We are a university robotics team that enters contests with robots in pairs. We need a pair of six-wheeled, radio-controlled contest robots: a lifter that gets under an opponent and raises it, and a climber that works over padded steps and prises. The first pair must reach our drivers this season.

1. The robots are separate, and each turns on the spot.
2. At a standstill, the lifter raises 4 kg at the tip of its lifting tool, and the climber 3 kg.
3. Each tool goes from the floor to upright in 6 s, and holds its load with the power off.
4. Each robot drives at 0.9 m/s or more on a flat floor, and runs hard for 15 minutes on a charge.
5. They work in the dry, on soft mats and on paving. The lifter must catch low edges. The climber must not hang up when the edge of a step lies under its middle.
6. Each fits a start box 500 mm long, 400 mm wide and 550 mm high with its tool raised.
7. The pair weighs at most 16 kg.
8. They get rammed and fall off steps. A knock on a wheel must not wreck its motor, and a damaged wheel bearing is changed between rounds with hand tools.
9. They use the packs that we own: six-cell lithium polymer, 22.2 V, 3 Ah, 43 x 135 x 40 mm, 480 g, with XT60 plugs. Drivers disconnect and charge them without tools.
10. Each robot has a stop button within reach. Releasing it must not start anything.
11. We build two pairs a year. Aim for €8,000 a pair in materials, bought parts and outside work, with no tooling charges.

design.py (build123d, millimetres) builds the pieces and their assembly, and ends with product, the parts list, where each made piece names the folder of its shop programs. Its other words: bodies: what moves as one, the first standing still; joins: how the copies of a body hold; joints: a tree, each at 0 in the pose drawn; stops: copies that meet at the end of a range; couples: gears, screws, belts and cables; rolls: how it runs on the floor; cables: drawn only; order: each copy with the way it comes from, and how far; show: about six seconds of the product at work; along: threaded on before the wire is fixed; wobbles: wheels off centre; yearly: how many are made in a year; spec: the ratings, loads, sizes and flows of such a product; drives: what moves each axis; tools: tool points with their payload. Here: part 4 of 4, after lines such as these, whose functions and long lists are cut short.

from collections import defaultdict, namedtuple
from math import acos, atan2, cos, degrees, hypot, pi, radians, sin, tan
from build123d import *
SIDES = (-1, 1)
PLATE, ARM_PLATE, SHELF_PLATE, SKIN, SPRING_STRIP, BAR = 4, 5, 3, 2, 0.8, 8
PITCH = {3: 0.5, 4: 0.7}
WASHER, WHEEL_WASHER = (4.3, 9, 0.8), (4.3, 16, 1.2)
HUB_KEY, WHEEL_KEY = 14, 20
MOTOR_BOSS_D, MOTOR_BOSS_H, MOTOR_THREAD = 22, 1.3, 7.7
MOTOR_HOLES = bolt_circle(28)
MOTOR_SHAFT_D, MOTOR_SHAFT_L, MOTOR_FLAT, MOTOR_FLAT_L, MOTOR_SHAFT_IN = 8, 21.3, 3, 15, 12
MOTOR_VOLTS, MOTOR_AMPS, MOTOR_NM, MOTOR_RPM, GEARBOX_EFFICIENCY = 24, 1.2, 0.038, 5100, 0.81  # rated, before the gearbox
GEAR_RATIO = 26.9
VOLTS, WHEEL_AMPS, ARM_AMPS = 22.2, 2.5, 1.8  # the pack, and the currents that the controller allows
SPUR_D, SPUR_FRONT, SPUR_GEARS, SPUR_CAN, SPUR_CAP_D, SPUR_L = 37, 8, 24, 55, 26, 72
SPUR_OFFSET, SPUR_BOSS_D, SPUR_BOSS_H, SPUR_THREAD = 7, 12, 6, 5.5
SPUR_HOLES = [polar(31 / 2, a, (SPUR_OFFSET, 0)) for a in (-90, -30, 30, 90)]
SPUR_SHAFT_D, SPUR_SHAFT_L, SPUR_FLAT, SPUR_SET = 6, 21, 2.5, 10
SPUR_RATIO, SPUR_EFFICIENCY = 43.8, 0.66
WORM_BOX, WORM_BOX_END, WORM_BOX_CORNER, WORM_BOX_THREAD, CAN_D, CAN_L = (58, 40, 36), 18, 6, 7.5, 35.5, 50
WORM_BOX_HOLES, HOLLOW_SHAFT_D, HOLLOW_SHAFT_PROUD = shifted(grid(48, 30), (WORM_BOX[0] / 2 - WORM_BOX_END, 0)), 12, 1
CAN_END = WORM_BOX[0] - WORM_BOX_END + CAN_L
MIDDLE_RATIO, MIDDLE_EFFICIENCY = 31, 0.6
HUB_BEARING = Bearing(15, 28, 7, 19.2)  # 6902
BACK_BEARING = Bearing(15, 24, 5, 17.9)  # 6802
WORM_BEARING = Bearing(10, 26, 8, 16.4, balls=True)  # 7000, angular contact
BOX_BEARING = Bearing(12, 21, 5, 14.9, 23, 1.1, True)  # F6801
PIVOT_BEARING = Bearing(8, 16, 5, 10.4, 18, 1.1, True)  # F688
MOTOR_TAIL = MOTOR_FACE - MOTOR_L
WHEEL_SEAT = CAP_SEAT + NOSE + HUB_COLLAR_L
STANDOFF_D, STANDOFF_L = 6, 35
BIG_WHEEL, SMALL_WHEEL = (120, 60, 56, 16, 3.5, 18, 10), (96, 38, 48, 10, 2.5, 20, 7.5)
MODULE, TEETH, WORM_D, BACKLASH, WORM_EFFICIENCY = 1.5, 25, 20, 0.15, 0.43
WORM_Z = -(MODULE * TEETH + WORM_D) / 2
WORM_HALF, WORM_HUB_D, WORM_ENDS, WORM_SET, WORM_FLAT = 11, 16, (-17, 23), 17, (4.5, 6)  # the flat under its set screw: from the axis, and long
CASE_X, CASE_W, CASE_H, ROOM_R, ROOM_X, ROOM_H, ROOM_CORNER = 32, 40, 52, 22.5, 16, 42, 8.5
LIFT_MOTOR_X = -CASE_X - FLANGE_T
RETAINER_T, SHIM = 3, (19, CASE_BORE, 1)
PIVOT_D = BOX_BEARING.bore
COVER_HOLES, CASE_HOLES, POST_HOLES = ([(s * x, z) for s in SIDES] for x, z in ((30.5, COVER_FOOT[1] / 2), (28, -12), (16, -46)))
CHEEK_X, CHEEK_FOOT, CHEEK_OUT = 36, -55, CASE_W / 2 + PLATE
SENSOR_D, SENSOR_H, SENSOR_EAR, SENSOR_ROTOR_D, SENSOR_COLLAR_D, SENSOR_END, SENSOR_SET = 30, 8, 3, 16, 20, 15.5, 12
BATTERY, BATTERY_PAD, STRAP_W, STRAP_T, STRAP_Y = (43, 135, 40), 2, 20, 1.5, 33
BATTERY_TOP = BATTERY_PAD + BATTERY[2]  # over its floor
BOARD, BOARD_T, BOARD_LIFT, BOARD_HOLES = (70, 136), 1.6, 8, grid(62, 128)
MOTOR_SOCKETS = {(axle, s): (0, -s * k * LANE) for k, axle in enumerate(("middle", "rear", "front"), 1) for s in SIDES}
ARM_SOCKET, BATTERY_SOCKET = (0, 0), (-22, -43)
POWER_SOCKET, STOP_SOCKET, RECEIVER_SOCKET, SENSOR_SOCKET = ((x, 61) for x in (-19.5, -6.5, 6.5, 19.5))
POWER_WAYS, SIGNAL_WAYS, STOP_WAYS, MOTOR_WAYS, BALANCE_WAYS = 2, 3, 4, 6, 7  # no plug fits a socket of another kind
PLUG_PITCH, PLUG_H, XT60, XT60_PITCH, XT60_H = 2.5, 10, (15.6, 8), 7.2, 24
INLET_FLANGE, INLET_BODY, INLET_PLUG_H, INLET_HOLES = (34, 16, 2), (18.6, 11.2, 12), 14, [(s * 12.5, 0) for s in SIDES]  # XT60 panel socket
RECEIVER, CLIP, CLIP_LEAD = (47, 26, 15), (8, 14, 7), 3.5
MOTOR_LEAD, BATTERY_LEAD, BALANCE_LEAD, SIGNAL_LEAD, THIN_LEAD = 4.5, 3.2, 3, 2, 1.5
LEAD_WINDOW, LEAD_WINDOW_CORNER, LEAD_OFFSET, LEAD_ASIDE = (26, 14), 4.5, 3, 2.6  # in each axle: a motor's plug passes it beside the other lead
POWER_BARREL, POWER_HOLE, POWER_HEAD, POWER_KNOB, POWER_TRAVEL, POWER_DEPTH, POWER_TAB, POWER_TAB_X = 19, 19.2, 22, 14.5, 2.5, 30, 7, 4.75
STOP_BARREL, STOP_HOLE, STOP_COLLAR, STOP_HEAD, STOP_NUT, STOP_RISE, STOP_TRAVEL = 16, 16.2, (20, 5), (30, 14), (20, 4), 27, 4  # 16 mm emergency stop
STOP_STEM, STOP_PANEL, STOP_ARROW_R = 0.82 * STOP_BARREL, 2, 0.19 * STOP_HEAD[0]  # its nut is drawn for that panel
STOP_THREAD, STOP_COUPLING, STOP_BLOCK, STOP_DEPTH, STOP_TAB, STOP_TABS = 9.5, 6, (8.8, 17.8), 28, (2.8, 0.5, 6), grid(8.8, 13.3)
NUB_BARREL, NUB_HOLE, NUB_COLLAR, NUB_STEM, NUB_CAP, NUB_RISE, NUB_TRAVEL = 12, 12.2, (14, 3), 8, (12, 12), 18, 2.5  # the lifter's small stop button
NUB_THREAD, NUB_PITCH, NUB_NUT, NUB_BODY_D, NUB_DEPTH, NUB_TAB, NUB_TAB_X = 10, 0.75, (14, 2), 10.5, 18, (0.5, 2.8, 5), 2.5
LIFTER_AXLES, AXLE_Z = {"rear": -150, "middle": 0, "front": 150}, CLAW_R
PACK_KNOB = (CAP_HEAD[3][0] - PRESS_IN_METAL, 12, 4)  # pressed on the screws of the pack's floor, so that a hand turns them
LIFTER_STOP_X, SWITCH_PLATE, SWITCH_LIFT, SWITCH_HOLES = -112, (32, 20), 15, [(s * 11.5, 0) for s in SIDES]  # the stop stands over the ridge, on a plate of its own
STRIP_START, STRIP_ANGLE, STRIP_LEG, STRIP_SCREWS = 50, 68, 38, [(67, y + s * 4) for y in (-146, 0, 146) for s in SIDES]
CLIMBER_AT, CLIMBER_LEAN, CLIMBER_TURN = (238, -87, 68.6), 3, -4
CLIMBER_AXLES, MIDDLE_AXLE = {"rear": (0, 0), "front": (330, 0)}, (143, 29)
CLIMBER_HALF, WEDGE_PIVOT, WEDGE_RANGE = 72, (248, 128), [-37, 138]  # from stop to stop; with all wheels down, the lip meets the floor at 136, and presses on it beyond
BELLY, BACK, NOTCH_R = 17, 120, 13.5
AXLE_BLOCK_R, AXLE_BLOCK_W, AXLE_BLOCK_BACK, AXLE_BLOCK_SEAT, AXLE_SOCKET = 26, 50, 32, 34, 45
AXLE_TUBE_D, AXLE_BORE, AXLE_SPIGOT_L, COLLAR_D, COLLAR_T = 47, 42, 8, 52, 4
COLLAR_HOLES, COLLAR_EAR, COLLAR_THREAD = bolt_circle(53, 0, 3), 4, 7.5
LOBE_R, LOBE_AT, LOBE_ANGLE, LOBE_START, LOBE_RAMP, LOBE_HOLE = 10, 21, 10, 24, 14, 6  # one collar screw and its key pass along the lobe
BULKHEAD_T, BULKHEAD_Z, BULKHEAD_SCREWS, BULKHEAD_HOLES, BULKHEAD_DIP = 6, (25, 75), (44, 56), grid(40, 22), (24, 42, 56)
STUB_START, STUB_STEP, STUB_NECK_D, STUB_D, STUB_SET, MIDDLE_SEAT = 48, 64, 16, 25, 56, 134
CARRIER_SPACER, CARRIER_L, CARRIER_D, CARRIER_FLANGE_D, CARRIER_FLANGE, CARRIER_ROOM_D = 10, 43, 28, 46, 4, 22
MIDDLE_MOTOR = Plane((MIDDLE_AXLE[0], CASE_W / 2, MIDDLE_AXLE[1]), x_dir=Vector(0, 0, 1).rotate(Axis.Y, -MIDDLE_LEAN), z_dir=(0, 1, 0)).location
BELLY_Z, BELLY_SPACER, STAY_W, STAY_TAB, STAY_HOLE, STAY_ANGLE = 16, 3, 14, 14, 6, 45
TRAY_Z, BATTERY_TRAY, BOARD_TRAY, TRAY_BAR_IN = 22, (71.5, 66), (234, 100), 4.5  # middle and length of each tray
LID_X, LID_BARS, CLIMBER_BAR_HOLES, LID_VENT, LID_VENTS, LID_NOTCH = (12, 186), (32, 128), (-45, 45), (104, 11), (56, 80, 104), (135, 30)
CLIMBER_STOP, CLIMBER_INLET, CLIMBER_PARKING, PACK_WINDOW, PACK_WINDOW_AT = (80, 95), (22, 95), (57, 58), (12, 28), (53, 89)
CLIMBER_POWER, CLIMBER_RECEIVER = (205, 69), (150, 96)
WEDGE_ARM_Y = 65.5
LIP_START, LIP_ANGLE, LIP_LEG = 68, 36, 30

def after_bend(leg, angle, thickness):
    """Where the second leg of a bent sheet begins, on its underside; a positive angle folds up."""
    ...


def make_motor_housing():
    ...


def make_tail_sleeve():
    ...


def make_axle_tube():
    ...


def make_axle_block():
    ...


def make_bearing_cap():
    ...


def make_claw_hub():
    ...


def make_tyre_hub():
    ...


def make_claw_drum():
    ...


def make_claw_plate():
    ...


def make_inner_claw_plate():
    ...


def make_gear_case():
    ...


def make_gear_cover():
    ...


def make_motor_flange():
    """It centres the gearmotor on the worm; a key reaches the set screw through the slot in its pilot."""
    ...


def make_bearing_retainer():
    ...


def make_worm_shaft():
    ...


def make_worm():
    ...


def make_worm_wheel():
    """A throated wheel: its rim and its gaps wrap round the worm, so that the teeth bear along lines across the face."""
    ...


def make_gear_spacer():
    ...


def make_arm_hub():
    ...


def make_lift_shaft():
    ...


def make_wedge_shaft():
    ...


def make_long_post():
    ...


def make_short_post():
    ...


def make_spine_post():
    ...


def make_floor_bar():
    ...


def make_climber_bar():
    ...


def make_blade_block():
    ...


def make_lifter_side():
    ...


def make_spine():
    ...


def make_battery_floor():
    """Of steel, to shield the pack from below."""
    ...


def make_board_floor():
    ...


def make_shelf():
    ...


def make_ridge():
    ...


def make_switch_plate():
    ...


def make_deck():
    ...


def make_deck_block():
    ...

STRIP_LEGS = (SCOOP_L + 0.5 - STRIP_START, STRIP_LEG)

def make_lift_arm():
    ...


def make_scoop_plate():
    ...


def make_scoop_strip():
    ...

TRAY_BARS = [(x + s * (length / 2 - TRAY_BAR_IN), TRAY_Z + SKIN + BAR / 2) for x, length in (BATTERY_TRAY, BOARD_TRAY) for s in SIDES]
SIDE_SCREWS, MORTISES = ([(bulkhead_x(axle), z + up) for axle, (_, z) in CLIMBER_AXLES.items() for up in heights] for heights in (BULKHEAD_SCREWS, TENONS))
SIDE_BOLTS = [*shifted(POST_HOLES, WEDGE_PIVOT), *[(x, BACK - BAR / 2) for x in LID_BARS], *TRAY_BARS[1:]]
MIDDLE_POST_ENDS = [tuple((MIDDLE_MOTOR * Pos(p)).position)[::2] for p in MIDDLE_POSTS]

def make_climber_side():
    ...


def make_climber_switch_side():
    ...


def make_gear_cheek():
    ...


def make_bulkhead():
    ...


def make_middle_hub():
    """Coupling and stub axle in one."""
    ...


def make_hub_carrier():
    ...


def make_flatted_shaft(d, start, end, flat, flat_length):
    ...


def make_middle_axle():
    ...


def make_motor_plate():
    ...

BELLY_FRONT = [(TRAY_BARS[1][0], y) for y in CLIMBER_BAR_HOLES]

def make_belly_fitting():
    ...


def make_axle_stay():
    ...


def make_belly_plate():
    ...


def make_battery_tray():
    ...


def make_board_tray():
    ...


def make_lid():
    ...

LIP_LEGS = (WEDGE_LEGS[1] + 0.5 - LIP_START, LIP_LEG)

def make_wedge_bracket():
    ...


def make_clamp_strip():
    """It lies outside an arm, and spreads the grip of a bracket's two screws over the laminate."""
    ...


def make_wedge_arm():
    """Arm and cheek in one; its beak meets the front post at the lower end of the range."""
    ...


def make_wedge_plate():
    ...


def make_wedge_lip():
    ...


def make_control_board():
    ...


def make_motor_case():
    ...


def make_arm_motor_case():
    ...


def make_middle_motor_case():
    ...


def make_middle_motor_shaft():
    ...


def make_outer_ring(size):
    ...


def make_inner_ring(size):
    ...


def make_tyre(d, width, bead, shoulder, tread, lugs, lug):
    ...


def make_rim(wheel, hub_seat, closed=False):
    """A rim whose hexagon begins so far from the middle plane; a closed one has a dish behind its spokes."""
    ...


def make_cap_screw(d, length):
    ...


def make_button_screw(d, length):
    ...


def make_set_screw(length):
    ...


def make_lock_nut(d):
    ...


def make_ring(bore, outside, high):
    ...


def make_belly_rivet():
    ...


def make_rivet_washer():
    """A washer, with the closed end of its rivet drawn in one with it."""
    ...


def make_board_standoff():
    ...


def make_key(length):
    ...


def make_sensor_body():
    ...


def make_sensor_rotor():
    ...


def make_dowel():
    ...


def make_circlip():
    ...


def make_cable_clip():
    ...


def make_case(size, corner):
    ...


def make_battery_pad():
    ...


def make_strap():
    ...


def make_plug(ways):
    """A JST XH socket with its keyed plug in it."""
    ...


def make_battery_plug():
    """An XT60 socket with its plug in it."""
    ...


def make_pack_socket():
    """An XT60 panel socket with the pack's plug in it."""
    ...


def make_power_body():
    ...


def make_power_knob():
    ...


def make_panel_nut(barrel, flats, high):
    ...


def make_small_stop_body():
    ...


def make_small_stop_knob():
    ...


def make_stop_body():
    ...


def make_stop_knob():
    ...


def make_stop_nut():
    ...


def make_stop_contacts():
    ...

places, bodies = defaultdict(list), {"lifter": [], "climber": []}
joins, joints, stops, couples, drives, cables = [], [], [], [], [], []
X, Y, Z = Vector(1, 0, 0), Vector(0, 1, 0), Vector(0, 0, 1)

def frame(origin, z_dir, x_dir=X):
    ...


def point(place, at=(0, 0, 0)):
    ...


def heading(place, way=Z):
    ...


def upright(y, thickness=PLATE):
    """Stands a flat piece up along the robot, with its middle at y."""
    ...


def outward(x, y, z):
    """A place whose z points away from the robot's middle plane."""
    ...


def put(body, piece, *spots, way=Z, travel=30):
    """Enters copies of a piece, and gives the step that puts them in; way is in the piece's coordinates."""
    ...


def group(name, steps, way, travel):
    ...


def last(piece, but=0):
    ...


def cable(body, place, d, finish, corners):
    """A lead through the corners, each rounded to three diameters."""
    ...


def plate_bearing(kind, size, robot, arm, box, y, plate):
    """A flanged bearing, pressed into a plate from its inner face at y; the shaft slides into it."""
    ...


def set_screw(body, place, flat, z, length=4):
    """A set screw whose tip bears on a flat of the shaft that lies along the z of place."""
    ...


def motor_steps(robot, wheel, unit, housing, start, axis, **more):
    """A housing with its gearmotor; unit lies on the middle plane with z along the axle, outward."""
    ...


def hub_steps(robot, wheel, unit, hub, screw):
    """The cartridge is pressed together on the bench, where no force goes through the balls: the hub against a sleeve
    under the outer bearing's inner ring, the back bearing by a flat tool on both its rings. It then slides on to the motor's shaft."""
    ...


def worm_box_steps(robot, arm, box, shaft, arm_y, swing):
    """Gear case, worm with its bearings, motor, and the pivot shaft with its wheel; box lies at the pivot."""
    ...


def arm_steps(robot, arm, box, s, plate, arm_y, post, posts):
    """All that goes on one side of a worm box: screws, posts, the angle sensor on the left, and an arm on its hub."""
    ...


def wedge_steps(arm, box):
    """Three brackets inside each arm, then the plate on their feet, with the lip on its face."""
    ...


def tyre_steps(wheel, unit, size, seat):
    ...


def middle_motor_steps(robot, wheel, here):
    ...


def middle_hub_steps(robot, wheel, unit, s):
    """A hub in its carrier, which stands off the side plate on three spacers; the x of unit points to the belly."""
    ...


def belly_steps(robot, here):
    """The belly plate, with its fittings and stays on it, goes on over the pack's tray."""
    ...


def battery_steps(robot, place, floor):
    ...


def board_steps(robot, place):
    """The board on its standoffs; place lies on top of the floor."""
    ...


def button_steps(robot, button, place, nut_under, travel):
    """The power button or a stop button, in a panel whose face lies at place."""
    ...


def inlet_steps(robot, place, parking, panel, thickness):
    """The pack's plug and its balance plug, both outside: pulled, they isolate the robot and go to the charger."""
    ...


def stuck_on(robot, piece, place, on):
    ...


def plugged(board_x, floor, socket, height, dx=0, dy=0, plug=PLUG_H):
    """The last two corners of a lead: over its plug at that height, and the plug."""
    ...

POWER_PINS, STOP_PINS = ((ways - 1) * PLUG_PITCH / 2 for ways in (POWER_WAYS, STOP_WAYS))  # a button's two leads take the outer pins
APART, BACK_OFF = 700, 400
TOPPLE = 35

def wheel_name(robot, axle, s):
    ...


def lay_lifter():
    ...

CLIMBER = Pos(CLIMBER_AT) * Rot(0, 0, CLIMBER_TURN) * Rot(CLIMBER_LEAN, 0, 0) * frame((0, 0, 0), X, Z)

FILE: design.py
def lay_climber():
    robot, arm, here = "climber", "wedge", CLIMBER
    box, floor, half = here * Pos(WEDGE_PIVOT[0], 0, WEDGE_PIVOT[1]), TRAY_Z + SKIN, CLIMBER_HALF + PLATE
    across, middle = heading(here, Y), f"{robot} middle"
    side_screws = lambda s: [put(robot, screw, *[here * outward(x, s * half, z) for x, z in spots])
                             for screw, spots in (("Button screw M3x12", SIDE_SCREWS), ("Button screw M4x14", [*SIDE_BOLTS, *MIDDLE_POST_ENDS * (s > 0)]))]
    side = lambda s, plate: [put(robot, plate, here * upright(s * (CLIMBER_HALF + PLATE / 2))), plate_bearing("Pivot", PIVOT_BEARING, robot, arm, box, s * CLIMBER_HALF, plate)]
    on_right = lambda spot: here * outward(spot[0], -half, spot[1])
    stubs = {s: here * frame((MIDDLE_AXLE[0], 0, MIDDLE_AXLE[1]), s * Y, -Z) for s in SIDES}
    order = [*side(-1, "Climber switch side"), *middle_hub_steps(robot, middle, stubs[-1], -1), *button_steps(robot, "Stop", on_right(CLIMBER_STOP), PLATE - STOP_PANEL, STOP_TRAVEL),
             *inlet_steps(robot, on_right(CLIMBER_INLET), on_right(CLIMBER_PARKING), "Climber switch side", PLATE)]
    wheels = []
    for axle, (x, z) in CLIMBER_AXLES.items():
        turn = -1 if axle == "rear" else 1
        pod = here * Pos(x, 0, z) * Rot(0, 0, 90 - 90 * turn)
        steps = [put(robot, "Axle block", pod * Rot(90, 0, 0))]
        for s in SIDES:
            wheel, unit = wheel_name(robot, axle, s * turn), pod * Rot(0, -LOBE_ANGLE, 0) * frame((0, 0, 0), s * Y)
            steps += motor_steps(robot, wheel, unit, "Axle tube", AXLE_BLOCK_W / 2, across)
            steps += [put(robot, "Cap screw M3x10", *[unit * Pos(*p, AXLE_BLOCK_W / 2 + COLLAR_T) for p in COLLAR_HOLES], travel=115), *hub_steps(robot, wheel, unit, "Tyre hub", "Button screw M3x8")]
            wheels += tyre_steps(wheel, unit, "Big", WHEEL_SEAT)
        screws = [(y, up) for y, up in BULKHEAD_HOLES if up > 0 or axle == "front"]  # the rear axle's lower two go in with the stays
        steps += [put(robot, "Bulkhead", pod * frame((-AXLE_BLOCK_BACK, 0, 0), -X, -Y)), put(robot, "Cap screw M4x12", *[pod * frame((-AXLE_BLOCK_BACK - BULKHEAD_T, *p), -X, Y) for p in screws])]
        order += group(f"{axle} axle", steps, across, 260)
    order += [put(robot, "Climber bar", *[here * Pos(x, 0, z) for x, z in TRAY_BARS], way=Y, travel=160)]
    core = worm_box_steps(robot, arm, box, "Wedge shaft", WEDGE_ARM_Y, WEDGE_RANGE)
    for s in SIDES:
        core += group(f"gear cheek {s + 2}", [put(robot, "Gear cheek", box * upright(s * (CASE_W + PLATE) / 2)), plate_bearing("Box", BOX_BEARING, robot, arm, box, s * CASE_W / 2, "Gear cheek")], heading(here, s * Y), 70)
        core += arm_steps(robot, arm, box, s, "Wedge arm", WEDGE_ARM_Y, "Short post", POST_HOLES)
        stops.extend({"joint": arm, "at": end, "between": [last("Wedge arm"), last("Short post", but)]} for end, but in zip(WEDGE_RANGE, (1, 0)))
    order += [*group("wedge drive", core, across, 250), put(robot, "Climber bar", *[here * Pos(x, 0, BACK - BAR / 2) for x in LID_BARS]), *side_screws(-1), *middle_motor_steps(robot, middle, here)]
    left = [*side(1, "Climber side"), *middle_hub_steps(robot, middle, stubs[1], 1), *button_steps(robot, "Power", here * outward(CLIMBER_POWER[0], half, CLIMBER_POWER[1]), PLATE, POWER_TRAVEL),
            stuck_on(robot, "Receiver", here * frame((CLIMBER_RECEIVER[0], CLIMBER_HALF, CLIMBER_RECEIVER[1]), -Y), "Climber side")]
    order += [*group("left side", left, across, 110), *side_screws(1)]
    for unit in stubs.values():
        order += [set_screw(middle, unit, MOTOR_FLAT, STUB_SET)]
        wheels += tyre_steps(middle, unit, "Small", MIDDLE_SEAT)
    order += group("battery tray", [put(robot, "Battery tray", here * Pos(BATTERY_TRAY[0], 0, TRAY_Z)), *battery_steps(robot, here * Pos(BATTERY_TRAY[0], 0, floor), "Battery tray")], heading(here, -Z), 100)
    order += group("board tray", [put(robot, "Board tray", here * Pos(BOARD_TRAY[0], 0, TRAY_Z)), *board_steps(robot, here * Pos(BOARD_TRAY[0], 0, floor))], heading(here, -Z), 100)
    order += [put(robot, "Button screw M3x8", *[here * frame((x, y, TRAY_Z), -Z) for x, _ in TRAY_BARS for y in CLIMBER_BAR_HOLES if (x, y) not in BELLY_FRONT]), *belly_steps(robot, here)]
    order += [put(robot, "Lid", here * Pos(0, 0, BACK)), put(robot, "Button screw M3x8", *[here * Pos(x, y, BACK + SKIN) for x in LID_BARS for y in CLIMBER_BAR_HOLES])]
    order += [*wedge_steps(arm, box), *wheels]

    # Each lead to the board lies in a loop, long enough to plug it with the tray let down by 60
    to = lambda socket, height, **more: plugged(BOARD_TRAY[0], floor, socket, height, **more)
    low, over = 58, 82
    for axle, (x, z) in CLIMBER_AXLES.items():
        for s in SIDES:
            socket, t = MOTOR_SOCKETS[axle, s], -s
            at, lane = (x + s * LEAD_OFFSET, t * LEAD_ASIDE), socket[1]
            way = {"rear": [(*at, 54), (40, 18 * t, 60), (54, 28 * t, 104), (80, 28 * t, 104), (90, 28 * t, over), (180, 28 * t, over), (208, lane, low)],
                   "front": [(*at, 88), (297, 22 * t, 88), (297, lane, low)]}[axle]
            cable(robot, here, MOTOR_LEAD, "black plastic", [(at[0], s * MOTOR_TAIL, z), (*at, z), *way, *to(socket, low)])
    (x, y, z), socket = point(MIDDLE_MOTOR, (CAN_END - 6, 0, -(WORM_BOX[2] + CAN_D) / 2)), MOTOR_SOCKETS["middle", 1]  # the other middle socket is spare
    cable(robot, here, MOTOR_LEAD, "black plastic", [(x, y, z), (x, -39, z), (x + 8, -39, low), (170, -39, low), (186, socket[1], low), *to(socket, low)])
    tail, z, pack = WEDGE_PIVOT[0] + LIFT_MOTOR_X - SPUR_L, WEDGE_PIVOT[1] + WORM_Z + SPUR_OFFSET, floor + BATTERY_TOP
    cable(robot, here, MOTOR_LEAD, "black plastic", [(tail, 0, z), (tail - 14, 0, z), (tail - 14, -30, z - 2), (156, -30, z - 6), (168, -10, 72), (194, 0, low), *to(ARM_SOCKET, low)])
    through_side = lambda x, y, z, end, plug: [(x, y, pack), (x, y, z), (x, -half - plug - 10, z), (end[0], -half - plug - 10, end[1]), (end[0], -half - plug, end[1])]
    for s, finish in ((-1, "red rubber"), (1, "black rubber")):
        x, y, z = CLIMBER_INLET[0], -50 - 3 * s, CLIMBER_INLET[1] + s * XT60_PITCH / 2
        cable(robot, here, BATTERY_LEAD, finish, through_side(PACK_WINDOW_AT[0], 2.5 * s - 59.5, z, (x, z), INLET_PLUG_H))
        cable(robot, here, BATTERY_LEAD, finish, [(x, INLET_BODY[2] - half, z), (x, y, z), (50, y, 108.5), (124, y, 108.5), (132, y, 76), (168, y, 76), (172, y, 106 - 3 * s),
                                                  *to(BATTERY_SOCKET, 106 - 3 * s, dx=-s * XT60_PITCH / 2, plug=XT60_H)])
    cable(robot, here, BALANCE_LEAD, "black plastic", through_side(CLIMBER_PARKING[0], -62, 79, CLIMBER_PARKING, PLUG_H))
    radio_x, radio_y, radio_z = CLIMBER_RECEIVER[0] + RECEIVER[0] / 2, CLIMBER_HALF - RECEIVER[2] / 2, CLIMBER_RECEIVER[1] + 7
    cable(robot, here, SIGNAL_LEAD, "white plastic", [(radio_x, radio_y, radio_z), (182, radio_y, radio_z), (182, 42, 110), (244, 42, 100), (244, 42, 54), *to(RECEIVER_SOCKET, 54)])
    cable(robot, here, SIGNAL_LEAD, "white plastic", [(WEDGE_PIVOT[0], CHEEK_OUT + 4, WEDGE_PIVOT[1] - SENSOR_D / 2), (WEDGE_PIVOT[0], CHEEK_OUT + 4, 68), (286, 40, 68), (286, 60, 54), *to(SENSOR_SOCKET, 54)])
    for k, t in enumerate(SIDES):
        x, z, tab = CLIMBER_STOP[0] - t * STOP_TABS[-1][1], CLIMBER_STOP[1] + STOP_TABS[-1][0], STOP_DEPTH + STOP_TAB[2] - half
        cable(robot, here, THIN_LEAD, "red plastic", [(x, tab, z), (x, tab + 6, z), (x, tab + 6, BACK - 3.5), (x, 36 - 3 * k, BACK - 3.5), (x, 36 - 3 * k, 92 + 3 * k),
                                                      (221 + 3 * k, 36 - 3 * k, 92 + 3 * k), (221 + 3 * k, 40, 54), *to(STOP_SOCKET, 54, dx=t * STOP_PINS)])
        x, z, tab = CLIMBER_POWER[0], CLIMBER_POWER[1] - k * POWER_TAB_X, half - POWER_DEPTH - POWER_TAB
        cable(robot, here, THIN_LEAD, "red plastic", [(x, tab, z), (x, 32 - 3 * k, z), (x, 32 - 3 * k, 85 + 3 * k), (191, 57 - 3 * k, 85 + 3 * k), (191, 57 - 3 * k, 50 + 3 * k), *to(POWER_SOCKET, 50 + 3 * k, dx=t * POWER_PINS)])
    back = CLIMBER_RECEIVER[0] - RECEIVER[0] / 2
    cable(robot, here, THIN_LEAD, "black plastic", [(back, radio_y, radio_z + 5), (96, radio_y, radio_z + 5), (LID_VENTS[1], 46, radio_z + 5), (LID_VENTS[1], 46, BACK + 8), (LID_X[0], 46, BACK + 8)])  # the aerial, led out through a vent
    return group("climber", order, [1, 0, 0], BACK_OFF)


order = lay_lifter() + lay_climber()
order[0] = {"put": order[0]["put"]}
NOSE_WAY, TOP_WAY = (Vector(heading(CLIMBER, way)) for way in (X, Z))
DOWN_AXIS = (TOP_WAY - Z).cross(NOSE_WAY + X).normalized()
DOWN_ANGLE = round(NOSE_WAY.cross(DOWN_AXIS).get_angle(DOWN_AXIS.cross(X)), 1)
DOWN_ABOUT = point(CLIMBER, (0, (BIG_WHEEL[0] / 2 - CLIMBER_AT[2]) / heading(CLIMBER, Y)[2], 0))
joints.insert(0, {"name": "apart", "type": "turn-slide", "on": "lifter", "moves": "climber", "at": DOWN_ABOUT, "axis": [1, 0, 0], "about": list(DOWN_AXIS), "range": {"slide": [0, APART], "turn": [-TOPPLE, DOWN_ANGLE]}, "after": {"apart.slide": APART}, "loose": True})


def copies(piece, shape):
    return [place * shape for place in places[piece]]


if __name__ == "__main__":
    standoff = make_ring(3, STANDOFF_D, STANDOFF_L)
    assembly = Compound(children=[
        *copies("Lifter side", make_lifter_side()),  # Lifter side
        *copies("Spine", make_spine()),  # Spine
        *copies("Battery floor", make_battery_floor()),  # Battery floor
        *copies("Board floor", make_board_floor()),  # Board floor
        *copies("Floor bar", make_floor_bar()),  # Floor bar
        *copies("Shelf", make_shelf()),  # Shelf
        *copies("Ridge", make_ridge()),  # Ridge
        *copies("Switch plate", make_switch_plate()),  # Switch plate
        *copies("Deck", make_deck()),  # Deck
        *copies("Deck block", make_deck_block()),  # Deck block
        *copies("Long post", make_long_post()),  # Long post
        *copies("Spine post", make_spine_post()),  # Spine post
        *copies("Motor housing", make_motor_housing()),  # Motor housing
        *copies("Tail sleeve", make_tail_sleeve()),  # Tail sleeve
        *copies("Claw hub", make_claw_hub()),  # Claw hub
        *copies("Claw drum", make_claw_drum()),  # Claw drum
        *copies("Claw plate", make_claw_plate()),  # Claw plate
        *copies("Inner claw plate", make_inner_claw_plate()),  # Inner claw plate
        *copies("Lift shaft", make_lift_shaft()),  # Lift shaft
        *copies("Lift arm", make_lift_arm()),  # Lift arm
        *copies("Scoop plate", make_scoop_plate()),  # Scoop plate
        *copies("Scoop strip", make_scoop_strip()),  # Scoop strip
        *copies("Climber side", make_climber_side()),  # Climber side
        *copies("Climber switch side", make_climber_switch_side()),  # Climber switch side
        *copies("Bulkhead", make_bulkhead()),  # Bulkhead
        *copies("Battery tray", make_battery_tray()),  # Battery tray
        *copies("Board tray", make_board_tray()),  # Board tray
        *copies("Lid", make_lid()),  # Lid
        *copies("Belly plate", make_belly_plate()),  # Belly plate
        *copies("Belly fitting", make_belly_fitting()),  # Belly fitting
        *copies("Axle stay", make_axle_stay()),  # Axle stay
        *copies("Climber bar", make_climber_bar()),  # Climber bar
        *copies("Gear cheek", make_gear_cheek()),  # Gear cheek
        *copies("Short post", make_short_post()),  # Short post
        *copies("Axle block", make_axle_block()),  # Axle block
        *copies("Axle tube", make_axle_tube()),  # Axle tube
        *copies("Tyre hub", make_tyre_hub()),  # Tyre hub
        *copies("Middle hub", make_middle_hub()),  # Middle hub
        *copies("Hub carrier", make_hub_carrier()),  # Hub carrier
        *copies("Middle axle", make_middle_axle()),  # Middle axle
        *copies("Motor plate", make_motor_plate()),  # Motor plate
        *copies("Wedge shaft", make_wedge_shaft()),  # Wedge shaft
        *copies("Wedge arm", make_wedge_arm()),  # Wedge arm
        *copies("Wedge plate", make_wedge_plate()),  # Wedge plate
        *copies("Wedge lip", make_wedge_lip()),  # Wedge lip
        *copies("Wedge bracket", make_wedge_bracket()),  # Wedge bracket
        *copies("Clamp strip", make_clamp_strip()),  # Clamp strip
        *copies("Bearing cap", make_bearing_cap()),  # Bearing cap
        *copies("Gear case", make_gear_case()),  # Gear case
        *copies("Gear cover", make_gear_cover()),  # Gear cover
        *copies("Motor flange", make_motor_flange()),  # Motor flange
        *copies("Bearing retainer", make_bearing_retainer()),  # Bearing retainer
        *copies("Worm shaft", make_worm_shaft()),  # Worm shaft
        *copies("Gear spacer", make_gear_spacer()),  # Gear spacer
        *copies("Arm hub", make_arm_hub()),  # Arm hub
        *copies("Blade block", make_blade_block()),  # Blade block
        *copies("Control board", make_control_board()),  # Control board
        *copies("Wheel motor case", make_motor_case()),  # Wheel motor case
        *copies("Wheel motor shaft", make_flatted_shaft(MOTOR_SHAFT_D, -MOTOR_SHAFT_IN, MOTOR_SHAFT_L, MOTOR_FLAT, MOTOR_FLAT_L)),  # Wheel motor shaft
        *copies("Arm motor case", make_arm_motor_case()),  # Arm motor case
        *copies("Arm motor shaft", make_flatted_shaft(SPUR_SHAFT_D, -MOTOR_SHAFT_IN, SPUR_SHAFT_L, SPUR_FLAT, MOTOR_FLAT_L)),  # Arm motor shaft
        *copies("Middle motor case", make_middle_motor_case()),  # Middle motor case
        *copies("Middle motor shaft", make_middle_motor_shaft()),  # Middle motor shaft
        *copies("Worm", make_worm()),  # Worm
        *copies("Worm wheel", make_worm_wheel()),  # Worm wheel
        *copies("Shim", make_ring(*SHIM)),  # Shim
        *copies("Circlip", make_circlip()),  # Circlip
        *copies("Hub bearing outer ring", make_outer_ring(HUB_BEARING)),  # Hub bearing outer ring
        *copies("Hub bearing inner ring", make_inner_ring(HUB_BEARING)),  # Hub bearing inner ring
        *copies("Back bearing outer ring", make_outer_ring(BACK_BEARING)),  # Back bearing outer ring
        *copies("Back bearing inner ring", make_inner_ring(BACK_BEARING)),  # Back bearing inner ring
        *copies("Worm bearing outer ring", make_outer_ring(WORM_BEARING)),  # Worm bearing outer ring
        *copies("Worm bearing inner ring", make_inner_ring(WORM_BEARING)),  # Worm bearing inner ring
        *copies("Box bearing outer ring", make_outer_ring(BOX_BEARING)),  # Box bearing outer ring
        *copies("Box bearing inner ring", make_inner_ring(BOX_BEARING)),  # Box bearing inner ring
        *copies("Pivot bearing outer ring", make_outer_ring(PIVOT_BEARING)),  # Pivot bearing outer ring
        *copies("Pivot bearing inner ring", make_inner_ring(PIVOT_BEARING)),  # Pivot bearing inner ring
        *copies("Big tyre", make_tyre(*BIG_WHEEL)),  # Big tyre
        *copies("Big rim", make_rim(BIG_WHEEL, WHEEL_SEAT, closed=True)),  # Big rim
        *copies("Small tyre", make_tyre(*SMALL_WHEEL)),  # Small tyre
        *copies("Small rim", make_rim(SMALL_WHEEL, MIDDLE_SEAT)),  # Small rim
        *copies("Blue standoff", standoff),  # Blue standoff
        *copies("Red standoff", standoff),  # Red standoff
        *copies("Silver standoff", standoff),  # Silver standoff
        *copies("Black standoff", standoff),  # Black standoff
        *copies("Board standoff", make_board_standoff()),  # Board standoff
        *copies("Switch spacer", make_ring(3, STANDOFF_D, SWITCH_LIFT)),  # Switch spacer
        *copies("Carrier spacer", make_ring(3.2, STANDOFF_D, CARRIER_SPACER)),  # Carrier spacer
        *copies("Belly spacer", make_ring(3.2, STANDOFF_D, BELLY_SPACER)),  # Belly spacer
        *copies("Belly rivet", make_belly_rivet()),  # Belly rivet
        *copies("Rivet washer", make_rivet_washer()),  # Rivet washer
        *copies("Pack knob", make_ring(*PACK_KNOB)),  # Pack knob
        *copies("Angle sensor body", make_sensor_body()),  # Angle sensor body
        *copies("Angle sensor rotor", make_sensor_rotor()),  # Angle sensor rotor
        *copies("Battery", make_case(BATTERY, 2)),  # Battery
        *copies("Battery pad", make_battery_pad()),  # Battery pad
        *copies("Battery strap", make_strap()),  # Battery strap
        *copies("Dowel", make_dowel()),  # Dowel
        *copies("Cable clip", make_cable_clip()),  # Cable clip
        *copies("Receiver", make_case(RECEIVER, 1.5)),  # Receiver
        *copies("Motor plug", make_plug(MOTOR_WAYS)),  # Motor plug
        *copies("Signal plug", make_plug(SIGNAL_WAYS)),  # Signal plug
        *copies("Stop plug", make_plug(STOP_WAYS)),  # Stop plug
        *copies("Power plug", make_plug(POWER_WAYS)),  # Power plug
        *copies("Battery plug", make_battery_plug()),  # Battery plug
        *copies("Pack socket", make_pack_socket()),  # Pack socket
        *copies("Balance plug", make_plug(BALANCE_WAYS)),  # Balance plug
        *copies("Power button body", make_power_body()),  # Power button body
        *copies("Power button knob", make_power_knob()),  # Power button knob
        *copies("Power button nut", make_panel_nut(POWER_BARREL, POWER_HEAD, 3)),  # Power button nut
        *copies("Stop button body", make_stop_body()),  # Stop button body
        *copies("Stop button knob", make_stop_knob()),  # Stop button knob
        *copies("Stop button nut", make_stop_nut()),  # Stop button nut
        *copies("Stop button contacts", make_stop_contacts()),  # Stop button contacts
        *copies("Small stop button body", make_small_stop_body()),  # Small stop button body
        *copies("Small stop button knob", make_small_stop_knob()),  # Small stop button knob
        *copies("Small stop button nut", make_panel_nut(NUB_BARREL, *NUB_NUT)),  # Small stop button nut
        *copies("Wheel key", make_key(WHEEL_KEY)),  # Wheel key
        *copies("Hub key", make_key(HUB_KEY)),  # Hub key
        *copies("Cap screw M3x8", make_cap_screw(3, 8)),  # Cap screw M3x8
        *copies("Cap screw M3x10", make_cap_screw(3, 10)),  # Cap screw M3x10
        *copies("Cap screw M3x12", make_cap_screw(3, 12)),  # Cap screw M3x12
        *copies("Cap screw M3x25", make_cap_screw(3, 25)),  # Cap screw M3x25
        *copies("Cap screw M4x10", make_cap_screw(4, 10)),  # Cap screw M4x10
        *copies("Cap screw M4x12", make_cap_screw(4, 12)),  # Cap screw M4x12
        *copies("Cap screw M4x14", make_cap_screw(4, 14)),  # Cap screw M4x14
        *copies("Block screw", make_cap_screw(4, 25)),  # Block screw
        *copies("Switch screw", make_cap_screw(3, 8)),  # Switch screw
        *copies("Bracket screw", make_button_screw(3, 14)),  # Bracket screw
        *copies("Button screw M3x5", make_button_screw(3, 5)),  # Button screw M3x5
        *copies("Button screw M3x6", make_button_screw(3, 6)),  # Button screw M3x6
        *copies("Button screw M3x8", make_button_screw(3, 8)),  # Button screw M3x8
        *copies("Button screw M3x10", make_button_screw(3, 10)),  # Button screw M3x10
        *copies("Button screw M3x12", make_button_screw(3, 12)),  # Button screw M3x12
        *copies("Button screw M3x14", make_button_screw(3, 14)),  # Button screw M3x14
        *copies("Button screw M4x12", make_button_screw(4, 12)),  # Button screw M4x12
        *copies("Button screw M4x14", make_button_screw(4, 14)),  # Button screw M4x14
        *copies("Wheel screw", make_button_screw(4, 10)),  # Wheel screw
        *copies("Set screw M4x4", make_set_screw(4)),  # Set screw M4x4
        *copies("Set screw M4x6", make_set_screw(6)),  # Set screw M4x6
        *copies("Stud", make_set_screw(20)),  # Stud
        *copies("Lock nut M3", make_lock_nut(3)),  # Lock nut M3
        *copies("Washer M4", make_ring(*WASHER)),  # Washer M4
        *copies("Wheel washer", make_ring(*WHEEL_WASHER)),  # Wheel washer
    ])


def made(material, finish, *names):
    return {name: {"folder": name.lower().replace(" ", "_"), "material": material, "finish": finish} for name in names}


def bought(name, material, finish, grams, **more):
    return {"bought": name, "material": material, "finish": finish, "grams": grams, **more}


def climber_rolls(way):
    turn = lambda wheel: round(degrees(2 * way / wheel[0]))
    return {"climber middle": turn(SMALL_WHEEL), **{wheel_name("climber", axle, s): turn(BIG_WHEEL) for axle in CLIMBER_AXLES for s in SIDES}}


def tapped(d, start, end, pitch=None, male=False):
    return {"male": male, "d": d, "pitch": pitch or PITCH[d], "from": list(start), "to": list(end)}


GEARMOTOR = f"brushless planetary gear motor 36 mm, {MOTOR_VOLTS} V, 20 W, {GEAR_RATIO}:1, built-in driver"
SPUR_GEARMOTOR = f"brushless spur gear motor {SPUR_D} mm, {MOTOR_VOLTS} V, 20 W, {SPUR_RATIO}:1, shaft {SPUR_SHAFT_D} mm, built-in driver"
WORM_GEARMOTOR = f"brushless worm gear motor 58 x 40, {MOTOR_VOLTS} V, 20 W, {MIDDLE_RATIO}:1, hollow shaft {MOTOR_SHAFT_D} mm with a flat, built-in driver"
SMALL_STOP = "latching push button for a 12 mm hole, domed black cap, 1 NC, 1 A"
POWER_BUTTON = "latching push button for a 19 mm hole, flush, stainless, 5 A"
STOP_BUTTON = "emergency stop button 16 mm, 30 mm head, twist release, 1 NC"
ANGLE_SENSOR = "hollow-shaft magnetic angle sensor, 12 mm bore, 5 V, analogue"
BLACK, BLACK_STEEL, BLACK_ANODISED = "#18181a plastic", "blackened steel", "#202024 anodised"
LIFTER_WHEELS = [wheel_name("lifter", axle, s) for axle in LIFTER_AXLES for s in SIDES]

product = {
    "name": "Six-wheeled contest robots: lifter and climber",
    "yearly": 2,
    "pieces": {
        **made("phenolic laminate", BLACK, "Lifter side", "Spine", "Board floor", "Ridge", "Switch plate", "Lift arm", "Climber side", "Climber switch side", "Battery tray", "Board tray", "Belly plate", "Lid", "Motor plate", "Gear cheek", "Wedge arm"),
        **made("mild steel S235", "#18181a paint", "Battery floor"),
        **made("phenolic laminate", "#a2a6ac plastic", "Deck"),
        **made("phenolic laminate", "#666a70 plastic", "Shelf"),
        **made("G10 laminate", BLACK, "Claw plate", "Inner claw plate"),
        **made("G10 laminate", "#666a70 plastic", "Scoop plate"),
        **made("aluminium 6061-T6", "aluminium", "Motor housing", "Tail sleeve", "Axle tube", "Bearing cap", "Gear case", "Gear cover", "Motor flange", "Gear spacer", "Arm hub", "Blade block"),
        **made("aluminium 6061-T6", BLACK_ANODISED, "Floor bar", "Climber bar", "Long post", "Short post", "Spine post", "Deck block", "Axle block", "Claw drum", "Hub carrier"),
        **made("steel 42CrMo4+QT", BLACK_STEEL, "Bulkhead"),
        **made("aluminium 6063-T6", "aluminium", "Wedge bracket", "Belly fitting"),
        **made("aluminium 7075-T6", "aluminium", "Claw hub", "Tyre hub", "Middle hub", "Lift shaft", "Wedge shaft"),
        **made("aluminium 5052-H32", "aluminium", "Wedge plate", "Bearing retainer", "Clamp strip", "Axle stay"),
        **made("steel C45", "steel", "Worm shaft"),
        **made("steel C45", BLACK_STEEL, "Middle axle"),
        **made("spring steel", BLACK_STEEL, "Scoop strip", "Wedge lip"),
        **made("FR4", "green plastic", "Control board"),
        "Wheel motor case": bought(GEARMOTOR, "steel and aluminium", "steel", 335, threads=[tapped(3, (*p, 0), (*p, -MOTOR_THREAD)) for p in MOTOR_HOLES]),
        "Wheel motor shaft": bought(GEARMOTOR, "steel C45", "steel", 15),
        "Arm motor case": bought(SPUR_GEARMOTOR, "steel and aluminium", "#34363a paint", 280, threads=[tapped(3, (*p, 0), (*p, -SPUR_THREAD)) for p in SPUR_HOLES]),
        "Arm motor shaft": bought(SPUR_GEARMOTOR, "steel C45", "steel", 7),
        "Middle motor case": bought(WORM_GEARMOTOR, "steel and aluminium", "#18181a paint", 400, threads=[tapped(4, (*p, 0), (*p, -WORM_BOX_THREAD)) for p in WORM_BOX_HOLES]),
        "Middle motor shaft": bought(WORM_GEARMOTOR, "steel C45", BLACK_STEEL, 20),
        "Worm": bought(f"worm, module {MODULE}, one start, right hand, bore {WORM_BEARING.bore}, with set screw hole, steel C45", "steel C45", "steel", 52,
                       threads=[tapped(4, (WORM_HUB_D / 2, 0, WORM_SET), (WORM_BEARING.bore / 2, 0, WORM_SET))]),
        "Worm wheel": bought(f"worm wheel, module {MODULE}, {TEETH} teeth, right hand, bore {PIVOT_D} with keyway, bronze", "phosphor bronze", "bronze", 135),
        "Shim": bought("shim ring 19 x 26 x 1, steel, DIN 988", "spring steel", "steel", 1.94),
        "Circlip": bought("shaft circlip DIN 471 15 x 1, groove 14.3 x 1.1", "spring steel", BLACK_STEEL, 0.718),
        **{f"{kind} bearing {ring} ring": {"bought": f"BEARING {size}"} for ring in ("outer", "inner") for kind, size in (("Hub", 6902), ("Back", 6802))},
        **{f"{kind} bearing {ring} ring": bought(name, "bearing steel 100Cr6", "steel", grams * share) for ring, share in (("outer", 0.7), ("inner", 0.3))
           for kind, name, grams in (("Worm", "angular contact ball bearing 7000, 25 degrees, 10 x 26 x 8", 19), ("Box", "flanged ball bearing F6801-2RS, 12 x 21 x 5", 7), ("Pivot", "flanged ball bearing F688-2RS, 8 x 16 x 5", 4))},
        "Big tyre": bought("model truck wheel 120 x 60, 12 mm hexagon", "rubber", "black rubber", 105),
        "Big rim": bought("model truck wheel 120 x 60, 12 mm hexagon", "PA6", BLACK, 32),
        "Small tyre": bought("model crawler wheel 96 x 38, 12 mm hexagon", "rubber", "black rubber", 55),
        "Small rim": bought("model crawler wheel 96 x 38, 12 mm hexagon", "PA6", "white plastic", 18),
        **{f"{colour} standoff": bought(f"aluminium round spacer M3 x 35, threaded, outside 6, anodised {colour.lower()}", "aluminium", finish, 2.1, threads=[tapped(3, (0, 0, 0), (0, 0, STANDOFF_L))])
           for colour, finish in (("Blue", "#2f8fd0 anodised"), ("Red", "#d8403c anodised"), ("Silver", "aluminium"), ("Black", BLACK_ANODISED))},
        "Board standoff": bought("hexagon standoff M3 x 8, female-female, 5.5 across flats, brass", "brass", "brass", 1.4, threads=[tapped(3, (0, 0, z), (0, 0, BOARD_LIFT / 2)) for z in (0, BOARD_LIFT)]),
        "Switch spacer": bought(f"aluminium round spacer M3 x {SWITCH_LIFT}, threaded, outside 6, anodised black", "aluminium", BLACK_ANODISED, 0.9, threads=[tapped(3, (0, 0, 0), (0, 0, SWITCH_LIFT))]),
        "Carrier spacer": bought(f"aluminium round spacer M3 x {CARRIER_SPACER}, plain, outside 6, anodised black", "aluminium", BLACK_ANODISED, 0.55),
        "Belly spacer": bought(f"aluminium round spacer M3 x {BELLY_SPACER}, plain, outside 6", "aluminium", "aluminium", 0.16),
        "Belly rivet": bought("solid countersunk rivet 3 x 8, 90 degrees, soft aluminium", "aluminium", "aluminium", 0.15),
        "Rivet washer": bought("washer for 3 mm rivets, outside 6, 0.5 thick, aluminium", "aluminium", "aluminium", 0.06),
        "Pack knob": bought("knurled press-on knob for M3 cap screws, 12 x 4, aluminium", "aluminium", "aluminium", 1),
        "Angle sensor body": bought(ANGLE_SENSOR, "PA6-GF30", BLACK, 9),
        "Angle sensor rotor": bought(ANGLE_SENSOR, "aluminium", "aluminium", 6, threads=[tapped(4, (SENSOR_COLLAR_D / 2, 0, SENSOR_SET), (PIVOT_D / 2, 0, SENSOR_SET))]),
        "Battery": bought("lithium polymer battery pack 6S 22.2 V 3 Ah with protection board and thermistor", "lithium polymer", "#24262c plastic", 480),
        "Battery pad": bought("self-adhesive foam pad 135 x 43 x 2", "foam", "black rubber", 1.7),
        "Battery strap": bought("hook-and-loop battery strap 20 x 250, rubber-backed", "fabric", "black fabric", 4, flexible=True),
        "Dowel": bought("dowel pin ISO8734 3 m6 x 10, hardened", "bearing steel 100Cr6", "steel", 0.55),
        "Cable clip": bought("self-adhesive cable clip, 8 x 14", "PA6", BLACK, 0.4),
        "Receiver": bought("radio control receiver 2.4 GHz, 5 V, serial output", "ABS", "white plastic", 15),

        **{f"{kind} plug": bought(f"JST XH socket and plug, {ways} ways, 3 A", "PA6 and tinned brass", "white plastic", grams)
           for kind, ways, grams in (("Power", POWER_WAYS, 0.5), ("Signal", SIGNAL_WAYS, 0.7), ("Stop", STOP_WAYS, 0.9), ("Motor", MOTOR_WAYS, 1.2), ("Balance", BALANCE_WAYS, 1.4))},
        "Battery plug": bought("XT60 socket and plug, 30 A", "PA6 and brass", "yellow plastic", 7),
        "Pack socket": bought("XT60 panel socket and plug, 30 A", "PA6 and brass", "yellow plastic", 9),
        "Power button body": bought(POWER_BUTTON, "stainless steel 304", "stainless steel", 21.6, threads=[tapped(POWER_BARREL, (0, 0, 0), (0, 0, -16), 1, True)]),
        "Power button knob": bought(POWER_BUTTON, "stainless steel 304", "stainless steel", 3.6),
        "Power button nut": bought("thin hexagon nut M19 x 1, 22 across flats, nickel brass", "nickel brass", "nickel", 4.2, threads=[tapped(POWER_BARREL, (0, 0, 0), (0, 0, -3), 1)]),
        "Stop button body": bought(STOP_BUTTON, "PA6", BLACK, 5, threads=[tapped(STOP_BARREL, (0, 0, -STOP_THREAD), (0, 0, -0.5), 1, True)]),
        "Stop button knob": bought(STOP_BUTTON, "PA6", "#8c1c1c plastic", 6),
        "Stop button nut": bought(STOP_BUTTON, "PA6", BLACK, 1.5, threads=[tapped(STOP_BARREL, (0, 0, -STOP_PANEL), (0, 0, -STOP_PANEL - STOP_NUT[1]), 1)]),
        "Stop button contacts": bought(STOP_BUTTON, "PA6", BLACK, 5),
        "Small stop button body": bought(SMALL_STOP, "PA6", BLACK, 4, threads=[tapped(NUB_BARREL, (0, 0, 0), (0, 0, -NUB_THREAD), NUB_PITCH, True)]),
        "Small stop button knob": bought(SMALL_STOP, "PA6", BLACK, 1.5),
        "Small stop button nut": bought("thin hexagon nut M12 x 0.75, 14 across flats, nickel brass", "nickel brass", "nickel", 1, threads=[tapped(NUB_BARREL, (0, 0, 0), (0, 0, -NUB_NUT[1]), NUB_PITCH)]),
        "Wheel key": bought("parallel key DIN6885 A 4 x 4 x 20, steel C45", "steel C45", "steel", 2.4),
        "Hub key": bought("parallel key DIN6885 A 4 x 4 x 14, steel C45", "steel C45", "steel", 1.65),
        **{name: {"bought": f"{standard} {name.split()[-1]}", "finish": BLACK_STEEL} for name in places
           for start, standard in (("Cap screw", "ISO4762"), ("Button screw", "ISO7380"), ("Set screw", "ISO4026")) if name.startswith(start)},
        "Block screw": {"bought": "ISO4762 M4x25", "finish": "zinc steel"},
        "Switch screw": {"bought": "ISO4762 M3x8", "finish": "zinc steel"},
        "Bracket screw": {"bought": "ISO7380 M3x14", "finish": "zinc steel"},
        "Wheel screw": {"bought": "ISO7380 M4x10"},
        "Stud": {"bought": "ISO4026 M4x20"},
        "Lock nut M3": {"bought": "ISO10511 M3"},
        "Washer M4": {"bought": "ISO7089 M4"},
        "Wheel washer": bought("large or penny washer M4, 16 x 1.2, zinc steel", "mild steel", "zinc steel", 1.8),
    },
    "bodies": bodies,
    "joins": joins,
    "joints": joints,
    "stops": stops,
    "couples": couples,
    "drives": drives,
    # Standing on its front pads with its arm level, the lifter tips at 4.8 kg; it drives with 2 kg at most, as its claws then roll over their tips
    "tools": [{"on": "Scoop strip-1", "at": point(places["Scoop strip"][0] * after_bend(STRIP_LEGS[0], STRIP_ANGLE, SPRING_STRIP), (STRIP_LEG, 0, 0)), "payload_kg": 4},
              {"on": "Wedge lip-1", "at": point(places["Wedge lip"][0] * after_bend(LIP_LEGS[0], LIP_ANGLE, SPRING_STRIP), (LIP_LEG, 0, 0)), "payload_kg": 3}],
    "rolls": {"along": [1, 0, 0], "wheels": [[wheel, *[name for name in bodies[wheel] if name.startswith(("Claw plate", "Inner claw plate"))]] for wheel in LIFTER_WHEELS], "wobbles": True},
    # Each robot: 22.2 V from its 3 Ah pack, by the XT60 panel socket (the isolator, which a hand reaches from outside, beside the pack's balance plug)
    #     and two 14 AWG leads to J1 and the 20 A main fuse.
    #   Switched rail, 22.2 V, 0.1 A, behind a 1 A fuse and the reverse-polarity diode D2: the power button (two red leads to J12, two ways) feeds the converter;
    #     the stop button (normally closed, two red leads to J11, four ways) and the controller's transistor Q1 lie in series with the relay's coil.
    #     After a stop the controller leaves the relay open until it is armed again by radio.
    #   Motor rail, 22.2 V, 8.4 A rated, 16.8 A peak: behind the 30 A relay K1.
    #   Seven gearmotors (the climber has six, and J6 spare), 1.2 A rated, each with its driver and its Hall encoder inside, and one black lead of 4.5 mm (two 22 AWG cores for the supply,
    #     four 28 AWG cores for direction, speed, pulses and brake) to its socket: wheels J2 to J4 and J6 to J8, arm J5. Each socket has a 2.5 A time-lag fuse,
    #     a 50 milliohm shunt and a speed line of its own, by which the controller holds a wheel to 2.5 A and the arm to 1.8 A.
    #     R8 and R9 keep them braked until the controller has started.
    #   Logic rail, 5 V, 1 A, from the converter U1: the controller U2, the receiver (white lead to J9), the arm's angle sensor (white lead to J10).
    #     U2's comparator weighs an eighth of the pack's voltage (R5, R6, on AIN1) against half of this rail (R18, R19, on AIN0): it trips at 20.3 V, 3.4 V a cell.
    #   The worms lock themselves, so there are no holding brakes to feed. No lead crosses a joint.
    "cables": cables,
    "order": order,
    "show": [{"move": {"roll": -BACK_OFF, "apart.slide": BACK_OFF, "wedge": 14}, "seconds": 0.6},
             {"move": {"apart.turn": DOWN_ANGLE, "lift": 19, "wedge": 33}, "seconds": 0.8},
             {"move": {"apart.slide": APART, "lift": 36, "wedge": 50, **climber_rolls(BACK_OFF - APART)}, "seconds": 0.7},
             {"move": {"lift": 123, "wedge": 135}, "seconds": 3.5},
             {"move": {"lift": 94, "wedge": 106}, "seconds": 1.2}],
    "spec": {"grams": 14000, "volts": VOLTS},
}
